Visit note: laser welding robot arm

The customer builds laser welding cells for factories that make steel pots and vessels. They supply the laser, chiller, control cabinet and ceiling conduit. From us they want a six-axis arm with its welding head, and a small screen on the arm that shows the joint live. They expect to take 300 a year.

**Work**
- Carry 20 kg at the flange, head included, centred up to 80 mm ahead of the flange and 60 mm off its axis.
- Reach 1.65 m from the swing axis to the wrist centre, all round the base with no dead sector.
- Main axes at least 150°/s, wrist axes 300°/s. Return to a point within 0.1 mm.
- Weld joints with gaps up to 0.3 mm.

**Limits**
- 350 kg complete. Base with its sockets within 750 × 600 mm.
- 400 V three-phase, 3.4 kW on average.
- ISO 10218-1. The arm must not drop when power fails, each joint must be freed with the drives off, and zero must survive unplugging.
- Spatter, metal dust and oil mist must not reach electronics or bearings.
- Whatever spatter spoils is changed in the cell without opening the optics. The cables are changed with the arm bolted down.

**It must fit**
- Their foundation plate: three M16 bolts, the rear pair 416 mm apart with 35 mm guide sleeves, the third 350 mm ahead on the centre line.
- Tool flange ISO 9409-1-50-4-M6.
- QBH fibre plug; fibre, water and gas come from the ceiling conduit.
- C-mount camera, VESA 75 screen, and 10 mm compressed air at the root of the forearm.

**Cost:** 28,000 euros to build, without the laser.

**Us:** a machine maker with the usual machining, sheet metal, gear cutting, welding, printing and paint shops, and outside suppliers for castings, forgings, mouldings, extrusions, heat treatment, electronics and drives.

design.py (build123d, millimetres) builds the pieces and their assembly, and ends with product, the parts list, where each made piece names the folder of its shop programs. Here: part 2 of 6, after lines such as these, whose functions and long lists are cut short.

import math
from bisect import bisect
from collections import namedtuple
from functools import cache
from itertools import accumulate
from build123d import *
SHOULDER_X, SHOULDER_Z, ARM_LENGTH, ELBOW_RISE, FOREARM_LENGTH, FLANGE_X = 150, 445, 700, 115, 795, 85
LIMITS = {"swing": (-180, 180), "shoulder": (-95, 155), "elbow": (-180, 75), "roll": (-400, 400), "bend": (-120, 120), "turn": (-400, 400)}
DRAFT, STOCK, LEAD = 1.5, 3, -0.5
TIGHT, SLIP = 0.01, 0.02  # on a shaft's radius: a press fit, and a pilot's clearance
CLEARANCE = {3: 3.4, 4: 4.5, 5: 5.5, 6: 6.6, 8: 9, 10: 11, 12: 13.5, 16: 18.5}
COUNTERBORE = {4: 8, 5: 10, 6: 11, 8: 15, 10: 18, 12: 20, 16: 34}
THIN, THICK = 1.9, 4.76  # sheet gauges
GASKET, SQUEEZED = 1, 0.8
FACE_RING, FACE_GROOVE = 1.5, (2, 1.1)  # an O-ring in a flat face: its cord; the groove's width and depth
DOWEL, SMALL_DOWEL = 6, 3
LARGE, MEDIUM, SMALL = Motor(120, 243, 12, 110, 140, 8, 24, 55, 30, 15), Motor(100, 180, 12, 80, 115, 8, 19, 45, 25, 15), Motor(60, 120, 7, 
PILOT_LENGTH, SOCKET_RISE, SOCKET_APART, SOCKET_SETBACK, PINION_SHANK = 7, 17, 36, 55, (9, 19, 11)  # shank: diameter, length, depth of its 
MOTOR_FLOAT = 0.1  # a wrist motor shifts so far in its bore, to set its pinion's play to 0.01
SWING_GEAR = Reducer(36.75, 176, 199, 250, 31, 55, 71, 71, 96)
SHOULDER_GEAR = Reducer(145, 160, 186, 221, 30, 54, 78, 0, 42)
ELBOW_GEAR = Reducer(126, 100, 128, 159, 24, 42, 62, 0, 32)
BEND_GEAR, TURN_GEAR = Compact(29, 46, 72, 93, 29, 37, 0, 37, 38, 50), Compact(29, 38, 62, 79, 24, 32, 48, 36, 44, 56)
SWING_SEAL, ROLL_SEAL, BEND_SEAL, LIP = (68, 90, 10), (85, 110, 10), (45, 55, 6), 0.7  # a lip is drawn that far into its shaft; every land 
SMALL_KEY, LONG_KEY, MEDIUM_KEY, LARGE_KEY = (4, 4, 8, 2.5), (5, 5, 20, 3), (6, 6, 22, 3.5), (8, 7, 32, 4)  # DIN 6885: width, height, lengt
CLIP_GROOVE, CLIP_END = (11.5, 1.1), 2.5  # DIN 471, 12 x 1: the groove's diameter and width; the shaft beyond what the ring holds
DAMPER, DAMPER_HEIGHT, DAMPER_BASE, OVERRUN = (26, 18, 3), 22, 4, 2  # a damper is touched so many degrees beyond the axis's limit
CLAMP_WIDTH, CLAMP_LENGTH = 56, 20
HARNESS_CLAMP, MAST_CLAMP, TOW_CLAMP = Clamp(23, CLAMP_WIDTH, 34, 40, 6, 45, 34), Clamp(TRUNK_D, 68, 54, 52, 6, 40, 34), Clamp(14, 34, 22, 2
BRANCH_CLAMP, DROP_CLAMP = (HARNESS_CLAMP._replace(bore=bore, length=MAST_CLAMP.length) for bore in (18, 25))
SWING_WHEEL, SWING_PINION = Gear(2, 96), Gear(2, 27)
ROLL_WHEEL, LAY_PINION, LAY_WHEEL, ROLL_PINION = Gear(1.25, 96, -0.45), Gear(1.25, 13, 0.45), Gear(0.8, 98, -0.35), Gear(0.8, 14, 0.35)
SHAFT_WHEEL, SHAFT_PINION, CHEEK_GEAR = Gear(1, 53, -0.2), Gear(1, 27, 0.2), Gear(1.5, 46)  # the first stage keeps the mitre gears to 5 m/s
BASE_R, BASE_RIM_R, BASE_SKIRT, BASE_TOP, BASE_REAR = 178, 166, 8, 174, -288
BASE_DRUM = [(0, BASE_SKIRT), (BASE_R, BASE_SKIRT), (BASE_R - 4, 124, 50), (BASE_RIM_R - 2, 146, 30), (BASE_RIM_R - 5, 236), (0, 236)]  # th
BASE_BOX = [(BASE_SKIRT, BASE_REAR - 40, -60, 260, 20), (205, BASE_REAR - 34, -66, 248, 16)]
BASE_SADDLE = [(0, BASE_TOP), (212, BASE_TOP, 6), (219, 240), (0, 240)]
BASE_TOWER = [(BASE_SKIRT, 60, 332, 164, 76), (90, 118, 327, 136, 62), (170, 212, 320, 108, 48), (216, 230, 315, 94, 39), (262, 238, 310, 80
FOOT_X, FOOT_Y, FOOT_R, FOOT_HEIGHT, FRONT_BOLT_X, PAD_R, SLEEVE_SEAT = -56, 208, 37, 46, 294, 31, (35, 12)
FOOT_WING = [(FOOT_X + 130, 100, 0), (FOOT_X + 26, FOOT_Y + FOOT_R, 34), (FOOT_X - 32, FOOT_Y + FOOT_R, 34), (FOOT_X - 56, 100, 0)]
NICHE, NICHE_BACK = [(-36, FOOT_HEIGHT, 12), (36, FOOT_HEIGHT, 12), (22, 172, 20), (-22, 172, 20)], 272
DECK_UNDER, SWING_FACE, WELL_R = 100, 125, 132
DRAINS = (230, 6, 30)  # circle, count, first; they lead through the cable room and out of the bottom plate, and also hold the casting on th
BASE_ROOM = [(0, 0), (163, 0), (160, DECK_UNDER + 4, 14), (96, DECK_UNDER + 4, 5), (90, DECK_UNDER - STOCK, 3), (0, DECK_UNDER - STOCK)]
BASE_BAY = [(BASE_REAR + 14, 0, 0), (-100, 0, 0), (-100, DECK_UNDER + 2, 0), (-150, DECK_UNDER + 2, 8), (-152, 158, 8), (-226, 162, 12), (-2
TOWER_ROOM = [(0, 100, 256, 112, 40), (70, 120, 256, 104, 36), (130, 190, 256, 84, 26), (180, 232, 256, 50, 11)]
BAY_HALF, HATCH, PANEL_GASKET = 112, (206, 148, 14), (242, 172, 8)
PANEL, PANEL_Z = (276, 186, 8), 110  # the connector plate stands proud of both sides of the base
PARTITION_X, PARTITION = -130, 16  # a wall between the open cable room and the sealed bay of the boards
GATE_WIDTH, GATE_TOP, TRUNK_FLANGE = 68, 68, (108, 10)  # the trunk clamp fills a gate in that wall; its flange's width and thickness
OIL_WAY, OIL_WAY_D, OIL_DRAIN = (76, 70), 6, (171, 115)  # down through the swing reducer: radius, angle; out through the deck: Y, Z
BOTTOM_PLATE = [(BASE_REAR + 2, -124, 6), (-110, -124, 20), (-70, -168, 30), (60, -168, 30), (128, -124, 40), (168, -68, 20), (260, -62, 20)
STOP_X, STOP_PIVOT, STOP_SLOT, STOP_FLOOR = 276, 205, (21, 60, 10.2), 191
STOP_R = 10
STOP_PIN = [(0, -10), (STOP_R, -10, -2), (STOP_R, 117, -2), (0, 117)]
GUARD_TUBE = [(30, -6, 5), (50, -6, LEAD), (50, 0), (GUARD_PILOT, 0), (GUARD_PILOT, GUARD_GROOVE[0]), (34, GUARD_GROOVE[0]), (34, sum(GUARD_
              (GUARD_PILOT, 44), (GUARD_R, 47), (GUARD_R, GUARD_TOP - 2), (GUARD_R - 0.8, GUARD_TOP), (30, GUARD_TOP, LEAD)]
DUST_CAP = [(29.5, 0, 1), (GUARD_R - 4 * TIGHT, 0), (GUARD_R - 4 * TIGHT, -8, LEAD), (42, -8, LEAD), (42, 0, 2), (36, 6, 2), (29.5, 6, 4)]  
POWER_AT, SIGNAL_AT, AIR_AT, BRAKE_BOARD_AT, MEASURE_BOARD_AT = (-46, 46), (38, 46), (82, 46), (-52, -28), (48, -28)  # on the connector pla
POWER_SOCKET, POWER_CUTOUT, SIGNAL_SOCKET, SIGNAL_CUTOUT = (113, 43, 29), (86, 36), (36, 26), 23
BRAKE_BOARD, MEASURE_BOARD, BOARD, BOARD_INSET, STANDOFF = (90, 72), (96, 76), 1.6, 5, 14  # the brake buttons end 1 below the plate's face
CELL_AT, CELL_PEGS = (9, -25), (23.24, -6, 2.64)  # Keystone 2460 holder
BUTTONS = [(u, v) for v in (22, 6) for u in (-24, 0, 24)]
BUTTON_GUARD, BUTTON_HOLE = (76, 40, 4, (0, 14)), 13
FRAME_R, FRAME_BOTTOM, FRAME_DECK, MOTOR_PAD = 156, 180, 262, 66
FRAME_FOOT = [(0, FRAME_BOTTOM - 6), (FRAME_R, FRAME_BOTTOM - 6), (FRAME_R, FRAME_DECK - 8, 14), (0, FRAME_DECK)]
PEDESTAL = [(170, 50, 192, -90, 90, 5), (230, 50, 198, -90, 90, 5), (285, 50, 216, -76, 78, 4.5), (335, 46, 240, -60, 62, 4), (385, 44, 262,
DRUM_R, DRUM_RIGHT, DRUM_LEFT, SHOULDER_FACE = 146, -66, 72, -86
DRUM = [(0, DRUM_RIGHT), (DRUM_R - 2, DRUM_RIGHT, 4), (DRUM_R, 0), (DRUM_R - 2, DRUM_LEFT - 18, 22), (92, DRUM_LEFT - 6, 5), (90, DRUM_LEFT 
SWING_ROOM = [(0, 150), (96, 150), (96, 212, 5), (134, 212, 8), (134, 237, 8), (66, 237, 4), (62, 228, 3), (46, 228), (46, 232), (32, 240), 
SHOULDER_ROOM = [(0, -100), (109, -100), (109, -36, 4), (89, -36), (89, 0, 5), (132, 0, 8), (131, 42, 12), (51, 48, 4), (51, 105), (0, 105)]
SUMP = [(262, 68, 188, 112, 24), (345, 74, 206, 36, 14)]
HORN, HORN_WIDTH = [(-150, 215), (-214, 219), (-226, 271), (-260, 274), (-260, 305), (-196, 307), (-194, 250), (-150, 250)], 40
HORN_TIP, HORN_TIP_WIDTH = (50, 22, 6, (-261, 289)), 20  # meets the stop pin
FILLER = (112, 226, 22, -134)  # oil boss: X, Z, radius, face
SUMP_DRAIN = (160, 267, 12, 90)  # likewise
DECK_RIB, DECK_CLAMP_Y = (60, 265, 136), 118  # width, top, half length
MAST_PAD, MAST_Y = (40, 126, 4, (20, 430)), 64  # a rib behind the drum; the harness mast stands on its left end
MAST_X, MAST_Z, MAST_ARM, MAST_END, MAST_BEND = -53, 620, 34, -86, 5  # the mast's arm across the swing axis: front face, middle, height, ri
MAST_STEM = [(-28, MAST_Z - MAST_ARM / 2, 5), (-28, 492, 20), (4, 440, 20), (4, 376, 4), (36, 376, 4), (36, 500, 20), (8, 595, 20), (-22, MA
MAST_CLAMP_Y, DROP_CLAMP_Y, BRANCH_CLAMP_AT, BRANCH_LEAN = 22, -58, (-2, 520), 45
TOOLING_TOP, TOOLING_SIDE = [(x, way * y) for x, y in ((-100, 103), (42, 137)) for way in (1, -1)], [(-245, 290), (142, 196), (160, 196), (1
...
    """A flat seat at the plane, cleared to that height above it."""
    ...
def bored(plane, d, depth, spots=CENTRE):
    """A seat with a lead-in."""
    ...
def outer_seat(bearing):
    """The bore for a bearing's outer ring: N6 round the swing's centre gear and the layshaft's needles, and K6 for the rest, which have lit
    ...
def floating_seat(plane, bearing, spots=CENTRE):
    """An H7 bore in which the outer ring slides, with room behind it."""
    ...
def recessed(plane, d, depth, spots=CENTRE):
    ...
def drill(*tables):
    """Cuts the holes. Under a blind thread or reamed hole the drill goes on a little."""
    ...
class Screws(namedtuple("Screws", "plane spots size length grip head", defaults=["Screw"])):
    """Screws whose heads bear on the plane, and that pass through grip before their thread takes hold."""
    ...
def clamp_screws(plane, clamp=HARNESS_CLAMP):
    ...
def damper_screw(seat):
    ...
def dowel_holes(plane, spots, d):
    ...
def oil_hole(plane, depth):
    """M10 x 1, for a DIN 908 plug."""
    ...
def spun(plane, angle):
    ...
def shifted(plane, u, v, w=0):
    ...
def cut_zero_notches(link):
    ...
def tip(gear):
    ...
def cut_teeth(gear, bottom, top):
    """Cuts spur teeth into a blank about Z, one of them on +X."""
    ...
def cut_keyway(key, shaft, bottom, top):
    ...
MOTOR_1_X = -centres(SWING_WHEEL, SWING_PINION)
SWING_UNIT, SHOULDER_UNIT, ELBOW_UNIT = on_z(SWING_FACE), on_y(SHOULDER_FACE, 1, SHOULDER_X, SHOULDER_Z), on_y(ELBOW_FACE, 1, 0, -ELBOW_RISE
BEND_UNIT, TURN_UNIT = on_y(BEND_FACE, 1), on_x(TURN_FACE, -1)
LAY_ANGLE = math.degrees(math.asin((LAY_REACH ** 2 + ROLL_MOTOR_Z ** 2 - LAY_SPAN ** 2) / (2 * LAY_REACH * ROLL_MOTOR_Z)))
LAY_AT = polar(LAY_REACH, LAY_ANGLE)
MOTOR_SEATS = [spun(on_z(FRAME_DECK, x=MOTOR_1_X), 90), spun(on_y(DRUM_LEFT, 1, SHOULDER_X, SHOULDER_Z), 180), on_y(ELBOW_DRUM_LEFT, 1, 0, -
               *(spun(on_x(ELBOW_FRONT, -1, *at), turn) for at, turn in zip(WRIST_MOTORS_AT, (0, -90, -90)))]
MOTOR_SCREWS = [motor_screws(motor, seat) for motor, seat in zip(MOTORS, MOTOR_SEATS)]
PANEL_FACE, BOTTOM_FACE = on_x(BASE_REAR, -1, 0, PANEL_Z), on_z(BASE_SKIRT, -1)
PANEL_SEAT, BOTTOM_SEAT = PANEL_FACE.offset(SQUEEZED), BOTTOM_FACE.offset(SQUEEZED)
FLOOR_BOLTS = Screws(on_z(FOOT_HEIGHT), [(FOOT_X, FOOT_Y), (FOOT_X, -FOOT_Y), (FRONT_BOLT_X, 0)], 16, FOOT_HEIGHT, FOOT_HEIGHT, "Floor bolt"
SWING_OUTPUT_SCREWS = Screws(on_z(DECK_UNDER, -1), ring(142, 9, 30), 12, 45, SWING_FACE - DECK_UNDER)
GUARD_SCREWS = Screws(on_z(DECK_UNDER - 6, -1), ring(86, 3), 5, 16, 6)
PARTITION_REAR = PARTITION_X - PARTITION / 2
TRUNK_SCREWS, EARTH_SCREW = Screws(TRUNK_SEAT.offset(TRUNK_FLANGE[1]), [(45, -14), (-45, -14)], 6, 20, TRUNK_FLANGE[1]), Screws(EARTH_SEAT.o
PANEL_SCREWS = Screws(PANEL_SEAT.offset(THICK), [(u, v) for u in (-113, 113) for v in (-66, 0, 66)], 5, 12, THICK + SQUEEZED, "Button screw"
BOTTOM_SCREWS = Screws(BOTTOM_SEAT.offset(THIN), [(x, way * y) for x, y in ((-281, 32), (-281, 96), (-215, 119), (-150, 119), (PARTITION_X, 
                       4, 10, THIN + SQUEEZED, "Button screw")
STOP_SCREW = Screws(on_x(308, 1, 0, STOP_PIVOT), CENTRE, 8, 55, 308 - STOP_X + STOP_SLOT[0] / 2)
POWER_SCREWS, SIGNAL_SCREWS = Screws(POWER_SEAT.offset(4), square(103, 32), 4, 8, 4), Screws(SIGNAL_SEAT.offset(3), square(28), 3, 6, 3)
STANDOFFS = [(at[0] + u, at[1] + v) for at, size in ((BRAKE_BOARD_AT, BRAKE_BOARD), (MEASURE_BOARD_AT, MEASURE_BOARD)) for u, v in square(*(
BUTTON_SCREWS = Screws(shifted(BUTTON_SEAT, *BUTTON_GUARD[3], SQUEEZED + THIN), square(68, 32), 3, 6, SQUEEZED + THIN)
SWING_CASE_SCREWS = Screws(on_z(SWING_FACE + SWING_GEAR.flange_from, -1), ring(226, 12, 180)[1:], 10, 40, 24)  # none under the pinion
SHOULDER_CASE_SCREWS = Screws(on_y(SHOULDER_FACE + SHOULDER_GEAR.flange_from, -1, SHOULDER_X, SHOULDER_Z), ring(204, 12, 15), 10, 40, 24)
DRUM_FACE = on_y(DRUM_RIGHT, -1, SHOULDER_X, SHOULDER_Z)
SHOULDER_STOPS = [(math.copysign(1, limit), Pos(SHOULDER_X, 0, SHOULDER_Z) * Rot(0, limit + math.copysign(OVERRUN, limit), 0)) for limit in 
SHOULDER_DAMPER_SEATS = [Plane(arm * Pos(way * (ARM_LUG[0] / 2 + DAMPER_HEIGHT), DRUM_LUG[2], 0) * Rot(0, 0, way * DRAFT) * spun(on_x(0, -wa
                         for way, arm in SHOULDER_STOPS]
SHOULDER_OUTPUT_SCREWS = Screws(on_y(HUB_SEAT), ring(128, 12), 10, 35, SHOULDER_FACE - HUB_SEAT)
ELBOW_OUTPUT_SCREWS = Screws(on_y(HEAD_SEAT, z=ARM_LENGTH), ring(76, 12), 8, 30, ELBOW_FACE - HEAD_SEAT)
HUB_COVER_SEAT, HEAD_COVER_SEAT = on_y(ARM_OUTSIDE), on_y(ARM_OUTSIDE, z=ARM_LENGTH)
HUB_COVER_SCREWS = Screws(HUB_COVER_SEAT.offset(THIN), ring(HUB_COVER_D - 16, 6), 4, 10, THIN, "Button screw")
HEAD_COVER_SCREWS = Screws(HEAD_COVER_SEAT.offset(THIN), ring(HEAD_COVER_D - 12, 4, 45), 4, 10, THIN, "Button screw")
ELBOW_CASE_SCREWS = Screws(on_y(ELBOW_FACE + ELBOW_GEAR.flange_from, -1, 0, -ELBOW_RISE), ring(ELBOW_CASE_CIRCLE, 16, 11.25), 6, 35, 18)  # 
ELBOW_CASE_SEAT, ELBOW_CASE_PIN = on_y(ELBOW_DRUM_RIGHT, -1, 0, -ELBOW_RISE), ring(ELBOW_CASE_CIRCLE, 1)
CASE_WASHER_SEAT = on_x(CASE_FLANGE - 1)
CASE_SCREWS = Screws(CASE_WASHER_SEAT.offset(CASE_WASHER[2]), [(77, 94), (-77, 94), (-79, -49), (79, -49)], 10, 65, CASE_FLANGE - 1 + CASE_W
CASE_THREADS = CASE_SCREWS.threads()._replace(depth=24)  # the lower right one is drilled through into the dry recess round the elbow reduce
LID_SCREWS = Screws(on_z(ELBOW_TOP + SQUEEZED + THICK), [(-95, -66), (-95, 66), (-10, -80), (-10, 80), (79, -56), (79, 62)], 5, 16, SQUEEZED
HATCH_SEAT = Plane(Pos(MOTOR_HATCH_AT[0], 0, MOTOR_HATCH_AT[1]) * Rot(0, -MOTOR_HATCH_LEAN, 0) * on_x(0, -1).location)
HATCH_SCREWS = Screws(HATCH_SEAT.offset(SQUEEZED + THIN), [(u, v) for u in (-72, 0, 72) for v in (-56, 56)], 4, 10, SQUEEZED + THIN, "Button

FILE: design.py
STAND_SCREWS = Screws(on_z(ELBOW_TOP + SQUEEZED + 2 * THICK), [(x, MONITOR_AT[1] + way * 18) for x in (40, 60) for way in (1, -1)], 4, 10, THICK)
MONITOR_SEAT = Plane(Pos(*MONITOR_AT) * Rot(0, -MONITOR_TILT, 0) * on_x(0).location)
MONITOR_SCREWS = Screws(Plane(MONITOR_SEAT.location * Rot(180, 0, 0)).offset(THICK), square(VESA), 4, 12, THICK, "Button screw")
ELBOW_DAMPER_SEATS = [spun(on_x(CASE_REAR, -1, ELBOW_DAMPER_Y, CASE_LUGS[1]), 90), on_z(CASE_LUGS[0] - CASE_LUG_HEIGHT / 2, -1, (CASE_REAR + CASE_FLANGE) / 2 - 1, ELBOW_DAMPER_Y)]
ELBOW_STOPS = [Pos(0, 0, ARM_LENGTH) * Rot(0, limit + math.copysign(OVERRUN, limit), 0) * Pos(0, 0, ELBOW_RISE) for limit in LIMITS["elbow"]]  # the elbow, where a damper meets the arm
SWING_WHEEL_SCREWS = Screws(on_z(SWING_WHEEL_Z + 11), ring(100, 6), 6, 20, 11)
ROLL_WHEEL_SCREWS = Screws(on_x(THIRD_PLANE + 18, -1), ring(54, 6, 37.5), 6, 30, TUBE_REAR - THIRD_PLANE - 18)  # they pass on either side of the layshaft's wheel
ROLL_RING_SCREWS = Screws(on_x(THIRD_PLANE + 6, -1), ring(94, 6, 30), 5, 20, ROLL_FACE - 6)
WRIST_SCREWS = Screws(on_x(TUBE_FLANGE, -1), ring(100, 8, 22.5), 6, 25, TUBE_FACE - TUBE_FLANGE)
WRIST_DOWEL = [(0, 50)]
TUBE_SCREW = Screws(on_y(42.5, 1, 0, TUBE_FLANGE - 26), CENTRE, 5, 8, 0, "Button screw")  # on top of the forearm tube; it closes a thread for a hose holder

CHEEKS = [on_y(way * FORK_HALF, way) for way in (1, -1)]
CARTRIDGE_SCREWS = [Screws(shifted(cheek, CROSS_X, 0, 5), ring(72, 4, 45), 4, 12, 5) for cheek in CHEEKS]
COVER_RIM = [(x + polar(r - COVER_INSET, way * a)[0], polar(r - COVER_INSET, way * a)[1], way * a)
             for x, r, a in ((0, CHEEK_R, 30), (0, CHEEK_R, 90), (CROSS_X / 2, (CHEEK_R + ROOT_R) / 2, 90), (CROSS_X, ROOT_R, 90), (CROSS_X, ROOT_R, 150)) for way in (1, -1)]  # X, Z and the way outward
COVER_SCREWS = [Screws(cheek.offset(COVER_SEAT + SQUEEZED), [where[:2] for where in COVER_RIM], 4, 30, COVER_SEAT + SQUEEZED) for cheek in CHEEKS]
TRUNNION_SCREWS = Screws(on_y(4.2 - TRUNNION_FLANGE[1]), ring(59, 6, 30), 4, 12, TRUNNION_FLANGE[1] - 4.2 + TILT_RIGHT)
CARRIER_SCREWS = Screws(CHEEKS[1].offset(5), ring(82, 6, 30), 4, 12, 5)
BEND_CASE_SCREWS = Screws(BEND_UNIT.offset(BEND_GEAR.flange_to), ring(82, 6, 30), 5, 16, 8)
BEND_OUTPUT_SCREWS = Screws(on_y(TILT_SEAT), ring(32, 8, 22.5), 5, 12, BEND_FACE - TILT_SEAT, "Button screw")
TURN_CASE_SCREWS = Screws(on_x(TURN_FACE - TURN_GEAR.flange_from), [polar(35.5, a + b) for a in (90, 270) for b in (-40, 0, 40)], 4, 16, 8)
FLANGE_SCREWS = Screws(on_x(TURN_FACE + 5), ring(21, 6), 5, 12, 5)

TOOL_SCREWS, TOOL_DOWEL = Screws(on_x(BRACKET_THICK), ring(TOOL_CIRCLE, 4), 6, 20, BRACKET_THICK), [polar(TOOL_CIRCLE / 2, 45)]
BODY_TOP, BODY_BOTTOM = BEAM_Z + BODY_HALF, BEAM_Z - BODY_HALF
BODY_SCREWS = Screws(on_x(BRACKET_THICK, -1, 0, BEAM_Z), square(36, 62), 5, 16, BODY_BACK - BRACKET_THICK)
MOUNT_SCREWS, MOUNT_DOWELS = Screws(on_x(BODY_BACK, 1, 0, BEAM_Z), square(82, 94), 5, 16, BODY_BACK - BRACKET_THICK), [(40, BEAM_Z), (-40, BEAM_Z)]  # a driver passes above and below the closed head
OPTIC_SEATS = [on_z(BODY_TOP, 1, FIBRE_X, MIRROR_Y), on_z(BODY_TOP, 1, BEAM_X), on_z(BODY_BOTTOM, -1, BEAM_X)]  # collimator, camera, focus
OPTIC_FOOT_SCREWS = [Screws(seat.offset(OPTIC_FOOT), square(OPTIC_SCREWS, OPTIC_SCREWS + 4), 4, 16, OPTIC_FOOT) for seat in OPTIC_SEATS]
FIBRE_SEAT, CAMERA_SEAT, WINDOW_SEAT = (seat.offset(OPTIC_BLOCK[1]) for seat in OPTIC_SEATS)
FIBRE_SCREWS, CAMERA_SCREWS = (Screws(seat.offset(6), ring(OPTIC_CIRCLE, 2, 90), 4, 12, 6) for seat in (FIBRE_SEAT, CAMERA_SEAT))
WINDOW_SCREWS = Screws(WINDOW_SEAT.offset(24), FIBRE_SCREWS.spots, 4, 30, 24)
DRAWER_SCREWS = Screws(on_x(OPTIC_BLOCK[0] / 2 + DRAWER[2], 1, 0, DRAWER[1] / 2), ring(56, 2), 3, 14, DRAWER[2])  # on the window block
KNOB_SCREW = Screws(DRAWER_SCREWS.plane, CENTRE, 4, -KNOB[0][1], 0)
NOZZLE_TUBE_SEAT = WINDOW_SEAT.offset(WINDOW_BLOCK)
NOZZLE_SEAT = NOZZLE_TUBE_SEAT.offset(74)
SLEEVE_SEATS = [spun(on_y(50, -1, FIBRE_X, BEAM_Z), -90), spun(on_z(BODY_TOP, 1, BEAM_X, MIRROR_Y), 90)]
CLEAT_SCREWS = [Screws(seat.offset(CLEAT[-1][1]), [polar(CLEAT_R, a + b) for a in (0, 180) for b in (-29, 29)], 4, 12, CLEAT[-1][1]) for seat in SLEEVE_SEATS]
SPLITTER_SEAT, JUNCTION_SEAT, HEAD_LID_SEAT = on_y(-35, -1, BEAM_X, BEAM_Z), on_z(BODY_TOP, 1, *JUNCTION_AT), on_z(BODY_BOTTOM - SQUEEZED, -1, *MIRROR_ROOM[3])
SCANNER_LEADS = [on_z(BODY_TOP - 8, -1, BEAM_X, MIRROR_Y + 10), on_y(58, 1, FIBRE_X + 7, BEAM_Z - 7)]
SPLITTER_FACE = Plane((0, 0, -35), (1, 0, 0), (0, -1, -1)).offset(-SPLITTER[1])  # on its holder; the glass's coated face lies on the nozzle's axis
SPLITTER_SCREWS = Screws(SPLITTER_SEAT.offset(4), ring(54, 2), 4, 10, 4, "Button screw")
PURGE_SCREWS = Screws(on_x(BODY_PLAN[3][0], 1, 114, 25), ring(32, 2), 4, 10, 0, "Button screw")  # they close the ports through which the mirror room is purged
JUNCTION_SCREWS = Screws(on_z(BODY_TOP - 12, -1, *JUNCTION_AT), [(-12, 16), (12, 16)], 3, 20, 12)
HEAD_LID_SCREWS = Screws(HEAD_LID_SEAT.offset(THIN), [*square(126, 100), *ring(126, 2), *ring(100, 2, 90)], 4, 10, THIN + SQUEEZED, "Button screw")

MAST_SEAT = on_y(MAST_Y, 1, *MAST_PAD[3])
MAST_SCREWS = Screws(MAST_SEAT.offset(THICK), ring(84, 2, 90), 8, 16, THICK)
CLAMP_SEATS = {"mast": on_x(MAST_X, 1, MAST_CLAMP_Y, MAST_Z), "drop": on_x(MAST_X, 1, DROP_CLAMP_Y, MAST_Z), "left": spun(on_y(MAST_Y + THICK, 1, *BRANCH_CLAMP_AT), -BRANCH_LEAN),
               "nose": on_z(KEEL_Z, -1, NOSE_CLAMP_X), "tow": on_y(TOW_LUG[1], 1, 0, JUNCTION[2] - TOW_LUG[2] / 2),
               "right": Plane(Pos(0, 0, DECK_RIB[1]) * Rot(DRAFT, 0, 0) * Pos(0, -DECK_CLAMP_Y, 0)),
               **{name: on_y(ARM_OUTSIDE, z=z) for name, z in zip(("low", "middle", "high"), ARM_CLAMPS)}}
GLAND_SEAT, PANEL_SLOT_SEAT = on_y(ELBOW_HALF + 4, 1, *GLAND_AT), spun(on_y(-ELBOW_HALF - PANEL_RISE, -1, *PANEL_SLOT_AT), 90 + MOTOR_HATCH_LEAN)
AIR_OUTLET_SEAT = on_z(KEEL_Z, -1, 268)
OIL_SEATS = {"swing": on_y(FILLER[3], -1, *FILLER[:2]), "shoulder": shifted(DRUM_FACE, *polar(124, 60), -1), "elbow": shifted(MOTOR_SEATS[2], 0, -60),
             "roll": Plane(Rot(LEVEL_PLUG[2], 0, 0) * on_y(LEVEL_PLUG[1], 1, LEVEL_PLUG[0]).location), "wrist": on_z(WRIST_HALF - FORK_HALF, 1, CROSS_X / 4, 27)}
DRAIN_SEATS = {"swing": on_y(OIL_DRAIN[0], 1, polar(*OIL_WAY)[0], OIL_DRAIN[1]), "shoulder": on_y(SUMP_DRAIN[3], 1, *SUMP_DRAIN[:2]), "elbow": shifted(MOTOR_SEATS[2], 0, 60), "roll": on_z(KEEL_Z, -1, 128)}
OUTPUT_DOWELS = {SWING_GEAR: ([polar(71, 190)], DOWEL), SHOULDER_GEAR: ([(44, 0)], DOWEL), ELBOW_GEAR: ([(24, 0)], DOWEL), BEND_GEAR: ([(19, 0)], SMALL_DOWEL), TURN_GEAR: ([(0, 13.5)], SMALL_DOWEL)}
ZERO_NOTCHES = {"base": [(spun(on_z(BASE_TOP, 1, 0, BASE_RIM_R - 6), 90), 4)],
                "frame": [(spun(on_y(FRAME_R + 1, 1, 0, FRAME_BOTTOM + 4), 90), 3), (spun(shifted(DRUM_FACE, 0, DRUM_R - 6, 1), 90), 4)],
                "arm": [(spun(on_y(ARM_HUB_FACE, 1, 0, DRUM_R - 6), 90), 3), (spun(on_y(ARM_HEAD_FACE, 1, 0, ARM_LENGTH + ARM_HEAD_R - 2), 90), 3)],
                "elbow": [(spun(on_y(-ELBOW_HALF, -1, 0, ELBOW_FLOOR + 3), 90), 3)],
                "case": [(spun(on_x(NOSE_END, 1, 0, 68), 90), 3)],
                "tube": [(spun(on_y(TUBE_SKIN[0][0], 1, 0, TUBE_SKIN[0][1]), 90), 2.5)],
                "fork": [(spun(on_z(CHEEK_R + 2, 1, 0, FORK_GAP + 2), 90), 3.5)],
                "tilt": [(spun(on_z(TILT_R, 1, 0, TILT_LEFT - 4), 90), 2), (on_z(TILT_R, 1, TILT_FRONT - 4), 1)],
                "flange": [(spun(on_y(31.5, 1, 0, (FLANGE_X - TURN_FACE) / 2), 90), 1.5)]}  # plane and depth


# ---- Base
@cache
def base_skin():
    with BuildPart() as tower:
        tiered(BASE_TOWER)
        fillet(tower.edges().group_by(Axis.Z)[-1], 7)
    with BuildPart() as feet:
        prism(outline([*FOOT_WING, *((x, -y, r) for x, y, r in reversed(FOOT_WING))]), on_z(BASE_SKIRT), FOOT_HEIGHT + 2 - BASE_SKIRT, 3)
        fillet(feet.edges().group_by(Axis.Z)[-1], 6)
    with BuildPart() as base:
        turned(BASE_DRUM, spun(Plane.XY, 180))
        tiered(BASE_BOX)
        fillet([edge for edge in base.edges(Select.NEW) if edge.bounding_box().size.Z > 1], 24)
        turned(BASE_SADDLE, mode=Mode.SUBTRACT)
        fillet([*base.edges(Select.NEW), *base.edges().group_by(Axis.Z)[-1]], 5)
        trim(Plane(Pos(BASE_REAR - 6, 0, BASE_SKIRT) * Rot(0, 1.1, 0) * on_x(0, -1).location))
        add(tower.part)
        blend(base, 24, BASE_SKIRT)
        add(feet.part)
        blend(base, 10, BASE_SKIRT)
        for x, y in FLOOR_BOLTS.spots:
            turned([(0, -STOCK), (PAD_R - 1, -STOCK), (PAD_R, BASE_SKIRT), (0, BASE_SKIRT)], on_z(0, 1, x, y))
        turned([(0, SWING_FACE + 4), (WELL_R, SWING_FACE + 4, 6), (WELL_R + 2, BASE_TOP + 6), (0, BASE_TOP + 6)], mode=Mode.SUBTRACT)
    return base.part


@cache
def base_room():
    with BuildPart() as room:
        turned(BASE_ROOM)
        prism(outline(BASE_BAY), on_y(BAY_HALF), 2 * BAY_HALF)
        tiered(TOWER_ROOM)
        prism(plate(*HATCH), PANEL_FACE.offset(12), -32)
        gate, lintel = GATE_WIDTH / 2 - STOCK, GATE_TOP - STOCK
        wall = [(gate, lintel, 3), (gate, BASE_SKIRT, 0), (BAY_HALF + 6, BASE_SKIRT, 0), (BAY_HALF + 6, SWING_FACE, 0)]
        prism(outline([*wall, *((-y, z, r) for y, z, r in reversed(wall))]), on_x(PARTITION_REAR - STOCK), PARTITION + STOCK, mode=Mode.SUBTRACT)
    return room.part


DRAIN_HOLES = drilled(on_z(SWING_FACE + 4), ring(*DRAINS), 8.5, 30)
BASE_HOLES = [bored(on_z(SWING_FACE + 4), SWING_GEAR.output, 4), bored(on_z(DECK_UNDER, -1), SWING_GEAR.bore + 1, SWING_FACE - DECK_UNDER), SWING_OUTPUT_SCREWS.clear(), GUARD_SCREWS.threads(),
              spotfaced(FLOOR_BOLTS.plane, FLOOR_BOLTS.spots[:2], COUNTERBORE[16], 2), bored(on_z(0, -1), *SLEEVE_SEAT, FLOOR_BOLTS.spots[:2]),
              drilled(on_z(0, -1), FLOOR_BOLTS.spots, CLEARANCE[16], FOOT_HEIGHT), BOTTOM_SCREWS.threads(), PANEL_SCREWS.threads(),
              STOP_SCREW.seats(12), STOP_SCREW.clear()._replace(depth=STOP_SCREW.grip - STOP_SLOT[0]), STOP_SCREW.threads(), dowel_holes(SWING_UNIT, *OUTPUT_DOWELS[SWING_GEAR]),
              spotfaced(SWING_UNIT.offset(-FACE_GROOVE[1]), [polar(*OIL_WAY)], OIL_WAY_D + 1 + 2 * FACE_RING, FACE_GROOVE[1]), blind(SWING_UNIT, [polar(*OIL_WAY)], OIL_WAY_D, 8)]
BASE_JIG_HOLES = [TRUNK_SCREWS.threads(PARTITION), EARTH_SCREW.threads(PARTITION), tapped(DRAIN_SEATS["swing"].offset(3), CENTRE, 10, 13, 1), blind(DRAIN_SEATS["swing"], CENTRE, 9, 103)]
GATE, PARTITION_CUT = (PARTITION + 24, GATE_WIDTH + 0.2, 8.5, (PARTITION_X, 0)), (24, 156, 8.5, (PARTITION_REAR - 12, 14))  # both are milled from below


@cache
def make_base():
    with BuildPart() as base:
        add(base_skin())
        add(base_room(), mode=Mode.SUBTRACT)
        trim(on_z(0, -1))
        trim(PANEL_FACE)
        rod(186, on_z(DECK_UNDER, -1), STOCK + 1, Mode.SUBTRACT)
        for cut in (GATE, PARTITION_CUT):
            prism(plate(*cut), BOTTOM_FACE, BASE_SKIRT - GATE_TOP, mode=Mode.SUBTRACT)
        cut_zero_notches("base")
        prism(outline(NICHE), on_x(NICHE_BACK), 70, mode=Mode.SUBTRACT)
        prism(plate(*STOP_SLOT), on_z(STOP_FLOOR, x=STOP_X), 80, mode=Mode.SUBTRACT)
        drill(*BASE_HOLES, *BASE_JIG_HOLES, DRAIN_HOLES)
    return base.part


def sheet(face, thickness, *tables):
    """A flat piece with its holes."""
    with BuildPart() as piece:
        prism(face, Plane.XY, thickness)
        drill(*tables)
    return piece.part


def lathed(profile, *tables):
    """A round piece with its holes."""
    with BuildPart() as piece:
        turned(profile)
        drill(*tables)
    return piece.part


PANEL_HOLES = [*(screws.seen_from(PANEL_SEAT).threads(THICK) for screws in (POWER_SCREWS, SIGNAL_SCREWS, BUTTON_SCREWS)), drilled(on_z(THICK), STANDOFFS, 4.2, THICK)]


@cache
def make_connector_plate():
    outside = on_z(THICK)
    with BuildPart() as panel:
        prism(plate(*PANEL), Plane.XY, THICK)
        prism(plate(*POWER_CUTOUT, 3, POWER_AT), Plane.XY, THICK, mode=Mode.SUBTRACT)
        drill(PANEL_SCREWS.seen_from(PANEL_SEAT).clear(), drilled(outside, [SIGNAL_AT], SIGNAL_CUTOUT, THICK), drilled(outside, [AIR_AT], 16.5, THICK),
              drilled(shifted(outside, *BRAKE_BOARD_AT), BUTTONS, BUTTON_HOLE, THICK), *PANEL_HOLES)
    return panel.part


@cache
def make_panel_gasket():
    with BuildPart() as gasket:
        prism(plate(*PANEL_GASKET), Plane.XY, GASKET)
        prism(plate(*HATCH), Plane.XY, GASKET, mode=Mode.SUBTRACT)
        drill(drilled(on_z(GASKET), PANEL_SCREWS.spots, CLEARANCE[5], GASKET))
    return gasket.part


def button_sheet(thickness, *tables):
    return sheet(plate(*BUTTON_GUARD), thickness, drilled(on_z(thickness, 1, *BUTTON_GUARD[3]), BUTTON_SCREWS.spots, CLEARANCE[3], thickness), *tables)


@cache
def make_button_membrane():
    return button_sheet(GASKET)


@cache
def make_button_guard():
    """It presses the membrane on the connector plate; only a fingertip reaches the brake buttons, 3 down its holes."""
    return button_sheet(THIN, drilled(on_z(THIN), BUTTONS, BUTTON_HOLE, THIN))


def bottom_outline():
    return outline([*BOTTOM_PLATE, *((x, -y, r) for x, y, r in reversed(BOTTOM_PLATE))])


@cache
def make_bottom_plate():
    return sheet(bottom_outline(), THIN, BOTTOM_SCREWS.seen_from(BOTTOM_SEAT).clear(), drilled(on_z(THIN), CENTRE + ring(*DRAINS), 10, THIN))


@cache
def make_bottom_gasket():
    rear, front = BASE_BAY[0][0], PARTITION_REAR
    with BuildPart() as gasket:
        prism(bottom_outline(), Plane.XY, GASKET)
        prism(plate(front - rear, 2 * BAY_HALF, 6, ((rear + front) / 2, 0)), Plane.XY, GASKET, mode=Mode.SUBTRACT)
        prism(plate(270, 280, 125, (front + PARTITION + 135, 0)), Plane.XY, GASKET, mode=Mode.SUBTRACT)
        drill(drilled(on_z(GASKET), BOTTOM_SCREWS.spots, CLEARANCE[4], GASKET))
    return gasket.part


def bare_board(size, *tables):
    return sheet(plate(*size, 0), BOARD, drilled(on_z(BOARD), square(*(side - 2 * BOARD_INSET for side in size)), 3.2, BOARD), *tables)


@cache
def make_brake_board():
    return bare_board(BRAKE_BOARD)


@cache
def make_measurement_board():
    u, v, d = CELL_PEGS
    return bare_board(MEASURE_BOARD, drilled(on_z(BOARD, 1, *CELL_AT), [(u, v), (-u, -v)], d, BOARD))


GUARD_HOLES = [GUARD_SCREWS.seen_from(on_z(DECK_UNDER)).clear()]


@cache
def make_guard_tube():
    return lathed(GUARD_TUBE, *GUARD_HOLES)


@cache
def make_dust_cap():
    """It roofs the gap over the swing seal, and gives the harness a round mouth."""
    return lathed(DUST_CAP)


STOP_PIN_HOLES = [drilled(on_x(STOP_R), CENTRE, 8.2, 2 * STOP_R)]


@cache
def make_stop_pin():
    """It leans over when the frame's lug meets it, so that the swing reaches half a turn each way before it is stopped."""
    return lathed(STOP_PIN, *STOP_PIN_HOLES)


# ---- Frame
def drum_lug():
    """The part of the drum's rim that the arm's lug never reaches, between the two damper seats."""
    ends = [[(arm * Pos(way * (ARM_LUG[0] / 2 + DAMPER_HEIGHT), 0, z)).position for z in (80, 240)] for way, arm in SHOULDER_STOPS]
    rim = disc(2 * DRUM_LUG[1], (SHOULDER_X, SHOULDER_Z)) - disc(2 * DRUM_LUG[0], (SHOULDER_X, SHOULDER_Z))
    return (rim & outline([(p.X, p.Z) for p in ends[0] + ends[1][::-1]])).face()


@cache
def frame_skin():
    with BuildPart() as frame:
        turned(FRAME_FOOT)
        sculpted(PEDESTAL)
        blend(frame, 12, FRAME_BOTTOM)
        turned(DRUM, spun(on_y(0, 1, SHOULDER_X, SHOULDER_Z), 90))
        blend(frame, 10)
        slab(plate(2 * MOTOR_PAD, 54, 4, (MOTOR_1_X, FRAME_DECK - 22)), Plane.XZ, MOTOR_PAD)
        slab(plate(DECK_RIB[0], 30, 5, (0, DECK_RIB[1] - 15)), Plane.XZ, DECK_RIB[2])
        slab(plate(*MAST_PAD), Plane.XZ, MAST_Y)
        slab(plate(*WELL_BOSS), Plane.XZ, PINION_WELL[0] / 2 + 10)
        slab(outline(HORN, 6), Plane.XZ, HORN_WIDTH / 2)
        slab(plate(*HORN_TIP), Plane.XZ, HORN_TIP_WIDTH / 2)
        prism(drum_lug(), on_y(DRUM_LUG[2]), DRUM_LUG[2] - DRUM_LUG[3], DRAFT)
        for (x, z, r, face), root in ((FILLER, 40), (SUMP_DRAIN, 70)):
            turned([(0, root), (r + 3, root), (r, abs(face), 4), (0, abs(face))], on_y(0, math.copysign(1, face), x, z))
        ridge(on_z(FRAME_BOTTOM, -1), (0, 1, 0), 4.5)
    return frame.part

@cache
def frame_rooms():
    with BuildPart() as swing:
        turned(SWING_ROOM)
    with BuildPart() as shoulder:
        turned(SHOULDER_ROOM, on_y(0, 1, SHOULDER_X, SHOULDER_Z))
        tiered(SUMP, 16)
    return [swing.part, shoulder.part]


FRAME_HOLES = [bored(on_z(FRAME_BOTTOM, -1), SWING_GEAR.body, 34), bored(on_z(CENTRE_BEARING_Z, -1), outer_seat("6816"), 10),
               bored(on_z(CENTRE_BEARING_Z + 10, -1), SWING_SEAL[1], SWING_SEAL_Z - CENTRE_BEARING_Z - 10), recessed(on_z(SWING_SEAL_Z, -1), 72, 16), SWING_CASE_SCREWS.threads(),
               bored(MOTOR_SEATS[0], LARGE.pilot, PILOT_LENGTH + 1), recessed(MOTOR_SEATS[0].offset(-PILOT_LENGTH - 1), PINION_WELL[0], FRAME_DECK - PILOT_LENGTH - 1 - PINION_WELL[1]),
               MOTOR_SCREWS[0].threads(), recessed(DRUM_FACE, SHOULDER_GEAR.flange + 4, 34), bored(DRUM_FACE.offset(-34), SHOULDER_GEAR.body, 34), SHOULDER_CASE_SCREWS.threads(),
               bored(MOTOR_SEATS[1], LARGE.pilot, 26), MOTOR_SCREWS[1].threads(), *oil_hole(OIL_SEATS["swing"], 72), spotfaced(OIL_SEATS["shoulder"], CENTRE, 18, 2), *oil_hole(OIL_SEATS["shoulder"], 70),
               *oil_hole(DRAIN_SEATS["shoulder"], 24)]
FRAME_TOOLING = [drilled(on_z(FRAME_DECK - 6), TOOLING_TOP, 8.5, 81), drilled(on_y(-HORN_WIDTH / 2), TOOLING_SIDE[:1], 8.5, HORN_WIDTH),
                 *(drilled(on_y(way * 91, way, *where), CENTRE, 9, 91) for where in TOOLING_SIDE[1:] for way in (1, -1))]
FRAME_CLAMP_HOLES = [clamp_screws(CLAMP_SEATS["right"]).threads(), MAST_SCREWS.threads(), *(damper_screw(seat).threads() for seat in SHOULDER_DAMPER_SEATS)]


@cache
def make_frame():
    with BuildPart() as frame:
        add(frame_skin())
        add(frame_rooms(), mode=Mode.SUBTRACT)
        trim(on_z(FRAME_BOTTOM, -1))
        prism(plate(2 * MOTOR_PAD + 4, 2 * MOTOR_PAD + 16, 8), on_z(FRAME_DECK, x=MOTOR_1_X), 8, mode=Mode.SUBTRACT)
        cut_zero_notches("frame")
        rod(190, MOTOR_SEATS[1], STOCK + 1, Mode.SUBTRACT)
        drill(*FRAME_HOLES, *FRAME_CLAMP_HOLES, *FRAME_TOOLING)
    return frame.part


MAST_THREADS = [clamp_screws(CLAMP_SEATS[name], clamp).threads(THICK) for name, clamp in (("mast", MAST_CLAMP), ("drop", DROP_CLAMP), ("left", BRANCH_CLAMP))]


@cache
def make_harness_mast():
    """It holds the harness half a metre above the foot of the guard tube, so that the swing twists all of that length."""
    root, low, high = MAST_X + MAST_BEND + 2, MAST_Z - MAST_ARM / 2, MAST_Z + MAST_ARM / 2
    fold = [(root, MAST_Y), (MAST_X, MAST_Y, MAST_BEND), (MAST_X, MAST_END), (MAST_X - THICK, MAST_END), (MAST_X - THICK, MAST_Y + THICK, MAST_BEND + THICK), (root, MAST_Y + THICK)]
    with BuildPart() as mast:
        prism(outline([(root, low), *MAST_STEM, (root, high)]), on_y(MAST_Y), -THICK)
        prism(outline(fold), on_z(low), MAST_ARM)
        drill(MAST_SCREWS.clear(), *MAST_THREADS)
    return mast.part


SWING_WHEEL_BLANK = [*tube(SWING_WHEEL_BORE, 2 * tip(SWING_WHEEL), 0, SWING_WHEEL_WIDTH, LEAD)[:3], (43, SWING_WHEEL_WIDTH, 1), (43, CENTRE_BEARING_Z - SWING_WHEEL_Z), (SWING_WHEEL_BORE / 2, CENTRE_BEARING_Z - SWING_WHEEL_Z)]
SWING_WHEEL_HOLES = [SWING_WHEEL_SCREWS.seen_from(on_z(SWING_WHEEL_Z)).seats(7), SWING_WHEEL_SCREWS.seen_from(on_z(SWING_WHEEL_Z)).clear()]


@cache
def make_swing_wheel():
    with BuildPart() as wheel:
        turned(SWING_WHEEL_BLANK)
        drill(*SWING_WHEEL_HOLES)
        cut_teeth(SWING_WHEEL, 0, SWING_WHEEL_WIDTH)
    return wheel.part


class Keyed(namedtuple("Keyed", "gear width bore hub length key recess set_screw", defaults=[0, 0])):
    """A spur gear on a keyed bore: teeth from 0 to width, a hub on to length, and a recess for a retaining ring or the thread of a set screw."""

    def blank(self):
        r, edge = tip(self.gear), -0.3
        mouth = [(self.bore / 2, self.recess), (11, self.recess), (11, 0, edge)] if self.recess else [(self.bore / 2, 0, edge)]
        return [*mouth, (r, 0, edge), (r, self.width, edge), (self.hub / 2, self.width), (self.hub / 2, self.length, edge), (self.bore / 2, self.length, edge)]

    def threads(self):
        return [tapped(on_y(self.hub / 2, 1, 0, self.length - 5), CENTRE, self.set_screw, (self.hub - self.bore) / 2 + 1, through=True)] if self.set_screw else []

    def make(self):
        with BuildPart() as gear:
            turned(self.blank())
            drill(*self.threads())
            cut_keyway(self.key, self.bore, 0, self.length)
            cut_teeth(self.gear, 0, self.width)
        return gear.part


KEYED = {"Swing pinion": Keyed(SWING_PINION, 21, LARGE.shaft, 40, 41, LARGE_KEY), "Layshaft wheel": Keyed(LAY_WHEEL, 10, LAY_SEAT, 26, 25, LONG_KEY),
         "Bend wheel": Keyed(SHAFT_WHEEL, 10, OUTER_SHAFT[0] - 2 * TIGHT, 32, 16, SMALL_KEY), "Turn wheel": Keyed(SHAFT_WHEEL, 10, JOURNAL, 20, 13, SMALL_KEY),
         "Cheek gear": Keyed(CHEEK_GEAR, CHEEK_WIDTH, JOURNAL, 20, HUB_LENGTH, SMALL_KEY, CLIP_END),
         **{name: Keyed(SHAFT_PINION, 10, SMALL.shaft, 24, x + 10 - ELBOW_FRONT - SMALL.collar, LONG_KEY, set_screw=4) for name, x in (("Bend pinion", SECOND_PLANE), ("Turn pinion", FIRST_PLANE))}}


@cache
def make_swing_pinion():
    return KEYED["Swing pinion"].make()


# ---- Lower arm
ARM_HUB_AXIS, ARM_HEAD_AXIS = spun(on_y(0, 1), 90), spun(on_y(0, 1, 0, ARM_LENGTH), -90)
ARM_PLATE_SEAT = on_x(ARM_PLATE_AT[0], 1, ARM_PARTING, ARM_PLATE_AT[1])
ARM_PLATE_SCREW = Screws(ARM_PLATE_SEAT.offset(THIN), CENTRE, 5, 8, THIN, "Button screw")


def arm_half(side):
    with BuildPart() as half:
        sculpted(ARM_ROWS, ARM_PARTING)
        for profile, axis in ((ARM_HEAD, ARM_HEAD_AXIS), (ARM_HUB[side], ARM_HUB_AXIS)):
            turned(profile, axis)
            blend(half, 6)
        split(bisect_by=on_y(ARM_PARTING, side))
    return half.part


@cache
def arm_skin():
    with BuildPart() as arm:
        add([arm_half(side) for side in ARM_HUB])
        prism(plate(*ARM_LUG[:2], 4, (0, ARM_LUG[2])), on_y(-110), -111 - ARM_HUB_FACE, DRAFT)
        for elbow, seat in zip(ELBOW_STOPS, ELBOW_DAMPER_SEATS):
            touch = Plane(elbow * seat.offset(DAMPER_HEIGHT + ARM_ANVIL[1] / 2).location)
            anvil = Pos(touch.origin.X, touch.origin.Z) * Rot(0, 0, math.degrees(math.atan2(touch.z_dir.Z, touch.z_dir.X)) - 90) * plate(*ARM_ANVIL)
            prism(anvil, on_y(ARM_PARTING), ARM_PARTING - ARM_HEAD_FACE + 1, DRAFT)
            prism(anvil, on_y(ARM_PARTING), 12, 10)
        slab(plate(14, ARM_PLATE[1] + 6, 3, (ARM_PLATE_AT[0] - 5, ARM_PLATE_AT[1])), on_y(ARM_PARTING), ARM_PLATE[0] / 2 + 1)
        for z in ARM_CLAMPS:
            prism(plate(CLAMP_WIDTH + 10, CLAMP_LENGTH + 14, 10), on_y(-174, z=z), -174 - ARM_OUTSIDE, 10)
    return arm.part


@cache
def arm_room():
    with BuildPart() as room:
        sculpted(ARM_ROWS, ARM_PARTING, ARM_WALL)
        rod(170, on_y(0), 200, Mode.SUBTRACT)
        rod(100, on_y(0, z=ARM_LENGTH), 200, Mode.SUBTRACT)
        turned(HUB_ROOM, ARM_HUB_AXIS)
        turned(HEAD_ROOM, ARM_HEAD_AXIS)
    return room.part


ARM_TOOLING = drilled(on_y(ARM_HUB_FACE, 1), [(0, -z) for z in ARM_CLAMPS], 9, ARM_HUB_FACE - ARM_OUTSIDE)  # right through, to hold the casting on the mill
ARM_HOLES = [recessed(on_y(ARM_HUB_FACE, 1), SHOULDER_GEAR.body + 6, 9), bored(on_y(ARM_HUB_FACE - 9, 1), SHOULDER_GEAR.output, ARM_HUB_FACE - 9 - SHOULDER_FACE),
             bored(on_y(ARM_HEAD_FACE, 1, 0, ARM_LENGTH), ELBOW_GEAR.output, ARM_HEAD_FACE - ELBOW_FACE), SHOULDER_OUTPUT_SCREWS.seats(3), SHOULDER_OUTPUT_SCREWS.clear(),
             ELBOW_OUTPUT_SCREWS.seats(3), ELBOW_OUTPUT_SCREWS.clear(), HUB_COVER_SCREWS.threads(), HEAD_COVER_SCREWS.threads(),
             *(clamp_screws(CLAMP_SEATS[name]).threads() for name in ("low", "middle", "high")), ARM_PLATE_SCREW.threads(),
             dowel_holes(on_y(SHOULDER_FACE, 1), *OUTPUT_DOWELS[SHOULDER_GEAR]), dowel_holes(on_y(ELBOW_FACE, 1, 0, ARM_LENGTH), *OUTPUT_DOWELS[ELBOW_GEAR])]


@cache
def make_lower_arm():
    with BuildPart() as arm:
        add(arm_skin())
        add(arm_room(), mode=Mode.SUBTRACT)
        trim(HUB_COVER_SEAT)
        trim(on_y(ARM_HUB_FACE, 1))
        rod(2 * ARM_HEAD_R + 6, on_y(ARM_HEAD_FACE, 1, 0, ARM_LENGTH), STOCK + 1, Mode.SUBTRACT)
        prism(plate(70, 70, 0), ARM_PLATE_SEAT, STOCK, mode=Mode.SUBTRACT)
        cut_zero_notches("arm")
        drill(*ARM_HOLES, ARM_TOOLING)
    return arm.part


@cache
def make_arm_plate():
    return sheet(plate(*ARM_PLATE), THIN, ARM_PLATE_SCREW.seen_from(ARM_PLATE_SEAT).clear())


@cache
def make_shoulder_cover():
    return sheet(disc(HUB_COVER_D), THIN, HUB_COVER_SCREWS.seen_from(HUB_COVER_SEAT).clear(), drilled(on_z(THIN), [HUB_AIR_AT], 16.5, THIN))


@cache
def make_elbow_cover():
    return sheet(disc(HEAD_COVER_D), THIN, HEAD_COVER_SCREWS.seen_from(HEAD_COVER_SEAT).clear(), drilled(on_z(THIN), [HEAD_AIR_AT], 16.5, THIN))


# ---- Elbow
ELBOW_AXIS = spun(on_y(0, 1, 0, -ELBOW_RISE), 90)


@cache
def elbow_skin():
    with BuildPart() as box:
        slab(outline(ELBOW_SIDE, 14), Plane.XZ, ELBOW_HALF)
        fillet(box.edges().group_by(Axis.Y)[0] + box.edges().group_by(Axis.Y)[-1], 6)
        ridge(on_z(ELBOW_TOP), (0, 1, 0), 4)
        ridge(on_x(ELBOW_FRONT), (0, 1, 0), 4)
        prism(outline(ELBOW_PANEL, 22), on_y(-ELBOW_HALF), PANEL_RISE, 30)
        turned([(0, -6), (27, -6), (25, 2), (0, 2)], GLAND_SEAT)
    with BuildPart() as elbow:
        add(box.part)
        turned(ELBOW_DRUM, ELBOW_AXIS)
        slab(outline(ELBOW_WEB, 8), Plane.XZ, 56)
        slab(Pos(*MOTOR_HATCH_AT) * Rot(0, 0, MOTOR_HATCH_LEAN) * plate(24, MOTOR_HATCH[1] + 8, 4, (7.5, 0)), Plane.XZ, ELBOW_HALF - 2)
    return elbow.part


@cache
def elbow_rooms():
    with BuildPart() as motors:
        prism(outline(ELBOW_ROOM), on_y(ELBOW_ROOM_HALF), 2 * ELBOW_ROOM_HALF)
        prism(plate(20, SMALL.frame + 12, 4, (-83, 0)), on_z(84), 56)
        for way in (1, -1):
            prism(plate(36, 40, 9, (way * 85, 102)), on_x(ELBOW_FRONT + 8), -44, mode=Mode.SUBTRACT)
            prism(plate(16, 24, 7, (-10, way * 85)), on_z(ELBOW_TOP + 8), -30, mode=Mode.SUBTRACT)
    with BuildPart() as sump:
        turned(ELBOW_SUMP, ELBOW_AXIS)
    return [motors.part, sump.part]


ELBOW_HOLES = [recessed(on_y(-ELBOW_HALF, -1, 0, -ELBOW_RISE), ELBOW_GEAR.flange + 2, ELBOW_HALF + ELBOW_DRUM_RIGHT), bored(ELBOW_CASE_SEAT, ELBOW_GEAR.body, 31), ELBOW_CASE_SCREWS.threads(),
               dowel_holes(ELBOW_CASE_SEAT, ELBOW_CASE_PIN, DOWEL), bored(MOTOR_SEATS[2], MEDIUM.pilot, 24), MOTOR_SCREWS[2].threads(), *oil_hole(OIL_SEATS["elbow"], 30), CASE_THREADS,
               reamed(on_x(ELBOW_FRONT), CASE_DOWELS, DOWEL, 8), LID_SCREWS._replace(spots=LID_SCREWS.spots[:4]).threads(), tapped(GLAND_SEAT, CENTRE, 32, 14, 1.5, True),
               HATCH_SCREWS.threads(), *oil_hole(DRAIN_SEATS["elbow"], 30)]


@cache
def make_elbow_housing():
    with BuildPart() as elbow:
        add(elbow_skin())
        add(elbow_rooms(), mode=Mode.SUBTRACT)
        trim(on_z(ELBOW_TOP))
        trim(MOTOR_SEATS[2])
        prism(plate(240, 240, 0, (0, ELBOW_BOTTOM - 2 + 120)), on_x(ELBOW_FRONT), 20, mode=Mode.SUBTRACT)
        rod(60, GLAND_SEAT, STOCK, Mode.SUBTRACT)
        prism(plate(2 * ELBOW_HALF, MOTOR_HATCH[1] + 14, 0), HATCH_SEAT, 2 * STOCK, mode=Mode.SUBTRACT)
        prism(plate(*MOTOR_WAY), HATCH_SEAT, -HATCH_WALL, mode=Mode.SUBTRACT)
        prism(slot(*PANEL_SLOT), PANEL_SLOT_SEAT, -PANEL_SLOT_DEPTH, mode=Mode.SUBTRACT)
        cut_zero_notches("elbow")
        drill(*ELBOW_HOLES)
    return elbow.part


def case_outline():
    return outline([(-ELBOW_HALF, ELBOW_BOTTOM, 4), (ELBOW_HALF, ELBOW_BOTTOM, 4), (ELBOW_HALF, ELBOW_TOP, 4), (-ELBOW_HALF, ELBOW_TOP, 4)])


PLATE_THICK = CASE_REAR - ELBOW_FRONT
PLATE_HOLES = [*(bored(seat, SMALL.pilot + 2 * (MOTOR_FLOAT - SLIP), PLATE_THICK) for seat in MOTOR_SEATS[3:]), *(screws.threads() for screws in MOTOR_SCREWS[3:]),
               floating_seat(on_x(CASE_REAR), "6901"), floating_seat(on_x(CASE_REAR), "6001", [LAY_AT]), drilled(on_x(CASE_REAR), CASE_SCREWS.spots, CLEARANCE[10], PLATE_THICK),
               reamed(on_x(CASE_REAR), CASE_DOWELS, DOWEL, PLATE_THICK, True), LID_SCREWS._replace(spots=LID_SCREWS.spots[4:]).threads()]


@cache
def make_motor_plate():
    with BuildPart() as wall:
        prism(case_outline(), on_x(ELBOW_FRONT), PLATE_THICK)
        drill(*PLATE_HOLES)
    return wall.part


@cache
def case_skin():
    rear = CASE_REAR - STOCK
    with BuildPart() as case:
        prism(case_outline(), on_x(rear), CASE_FLANGE - rear, DRAFT)
        fillet(case.edges().group_by(Axis.X)[-1], 2.5)
        turned(NOSE, spun(on_x(0), -90))
        turned([(0, CASE_FLANGE - 4), (22, CASE_FLANGE - 4), (20, LAY_FRONT + 24, 12), (8, LAY_FRONT + 60), (0, LAY_FRONT + 60)], spun(on_x(0, 1, *LAY_AT), LAY_ANGLE + 180))
        for z, spare in zip(CASE_LUGS, (2, 0)):
            prism(plate(40, CASE_LUG_HEIGHT + spare, 4, (CASE_LUG_Y + 19, z - spare / 2)), on_x(rear), CASE_FLANGE - 3 - rear, DRAFT)
        prism(plate(CLAMP_WIDTH + 16, 50, 8, (0, KEEL_Z - 6 + 25)), on_x(rear), 284 - rear, 1.1)
    return case.part


@cache
def case_room():
    with BuildPart() as room:
        prism(outline(GEAR_ROOM), on_x(GEAR_ROOM_FLOOR - STOCK), -59)
        turned(NOSE_ROOM, on_x(0))
        rod(33, on_x(LAY_BOSS, 1, *LAY_AT), 30, Mode.SUBTRACT)
        rod(28, on_x(SECOND_PLANE, 1, *LAY_AT), LAY_BOSS - SECOND_PLANE)
    return room.part


CASE_HOLES = [recessed(on_x(CASE_REAR, -1, *LAY_AT), LAY_WHEEL_ROOM, GEAR_ROOM_FLOOR - CASE_REAR), recessed(on_x(GEAR_ROOM_FLOOR - STOCK, -1, 0, ROLL_MOTOR_Z), ROLL_PINION_ROOM, STOCK),
              bored(on_x(ROLL_BEARINGS[0] - 5, -1), outer_seat("71914"), 21), recessed(on_x(ROLL_BEARINGS[0] + 16, -1), NOSE_SHOULDER, 4), bored(on_x(NOSE_END), ROLL_SEAL[1], NOSE_END - ROLL_SEAL_X),
              bored(on_x(ROLL_SEAL_X), outer_seat("71914"), ROLL_SEAL_X - ROLL_BEARINGS[1]), recessed(on_x(ROLL_BEARINGS[1]), NOSE_SHOULDER, 4), bored(on_x(LAY_BOSS, -1, *LAY_AT), outer_seat("NKIA5901"), LAY_FRONT + 16 - LAY_BOSS),
              recessed(on_x(LAY_FRONT + 16, -1, *LAY_AT), 21, 1.5), spotfaced(CASE_WASHER_SEAT, CASE_SCREWS.spots, CASE_WASHER[1] + 0.5, 2),
              drilled(on_x(CASE_REAR, -1), [(y, -z) for y, z in CASE_SCREWS.spots], CLEARANCE[10], CASE_FLANGE - CASE_REAR),
              reamed(on_x(CASE_REAR, -1), [(y, -z) for y, z in CASE_DOWELS], DOWEL, 9),
              clamp_screws(CLAMP_SEATS["nose"]).threads(), tapped(AIR_OUTLET_SEAT, CENTRE, 8, 10), *oil_hole(DRAIN_SEATS["roll"], 28),
              spotfaced(OIL_SEATS["roll"], CENTRE, 18, 4), *oil_hole(OIL_SEATS["roll"], 10), *(damper_screw(seat).threads() for seat in ELBOW_DAMPER_SEATS)]


@cache
def make_gear_case():
    with BuildPart() as case:
        add(case_skin())
        add(case_room(), mode=Mode.SUBTRACT)
        for face in (on_x(CASE_REAR, -1), on_x(NOSE_END), on_z(KEEL_Z, -1)):
            trim(face)
        prism(plate(*DAMPER_PAD), ELBOW_DAMPER_SEATS[1], STOCK, mode=Mode.SUBTRACT)
        cut_zero_notches("case")
        drill(*CASE_HOLES)
    return case.part


COVER_THREADS = [tapped(on_z(THICK), STAND_SCREWS.spots, 4, THICK, through=True), tapped(on_z(THICK), [VENT_AT], 10, THICK, 1, True)]


def lid_outline(front):
    return plate(front - ELBOW_REAR, 2 * ELBOW_HALF, 6, ((front + ELBOW_REAR) / 2, 0))


@cache
def make_motor_cover():
    return sheet(lid_outline(CASE_FLANGE), THICK, drilled(on_z(THICK), LID_SCREWS.spots, CLEARANCE[5], THICK), *COVER_THREADS)


@cache
def make_cover_gasket():
    with BuildPart() as gasket:
        prism(lid_outline(CASE_FLANGE - 4), Plane.XY, GASKET)
        prism(plate(154, 144, 10, (-8, 0)), Plane.XY, GASKET, mode=Mode.SUBTRACT)
        drill(drilled(on_z(GASKET), LID_SCREWS.spots, CLEARANCE[5], GASKET))
    return gasket.part


@cache
def make_motor_hatch():
    return sheet(plate(*MOTOR_HATCH), THIN, drilled(on_z(THIN), HATCH_SCREWS.spots, CLEARANCE[4], THIN))
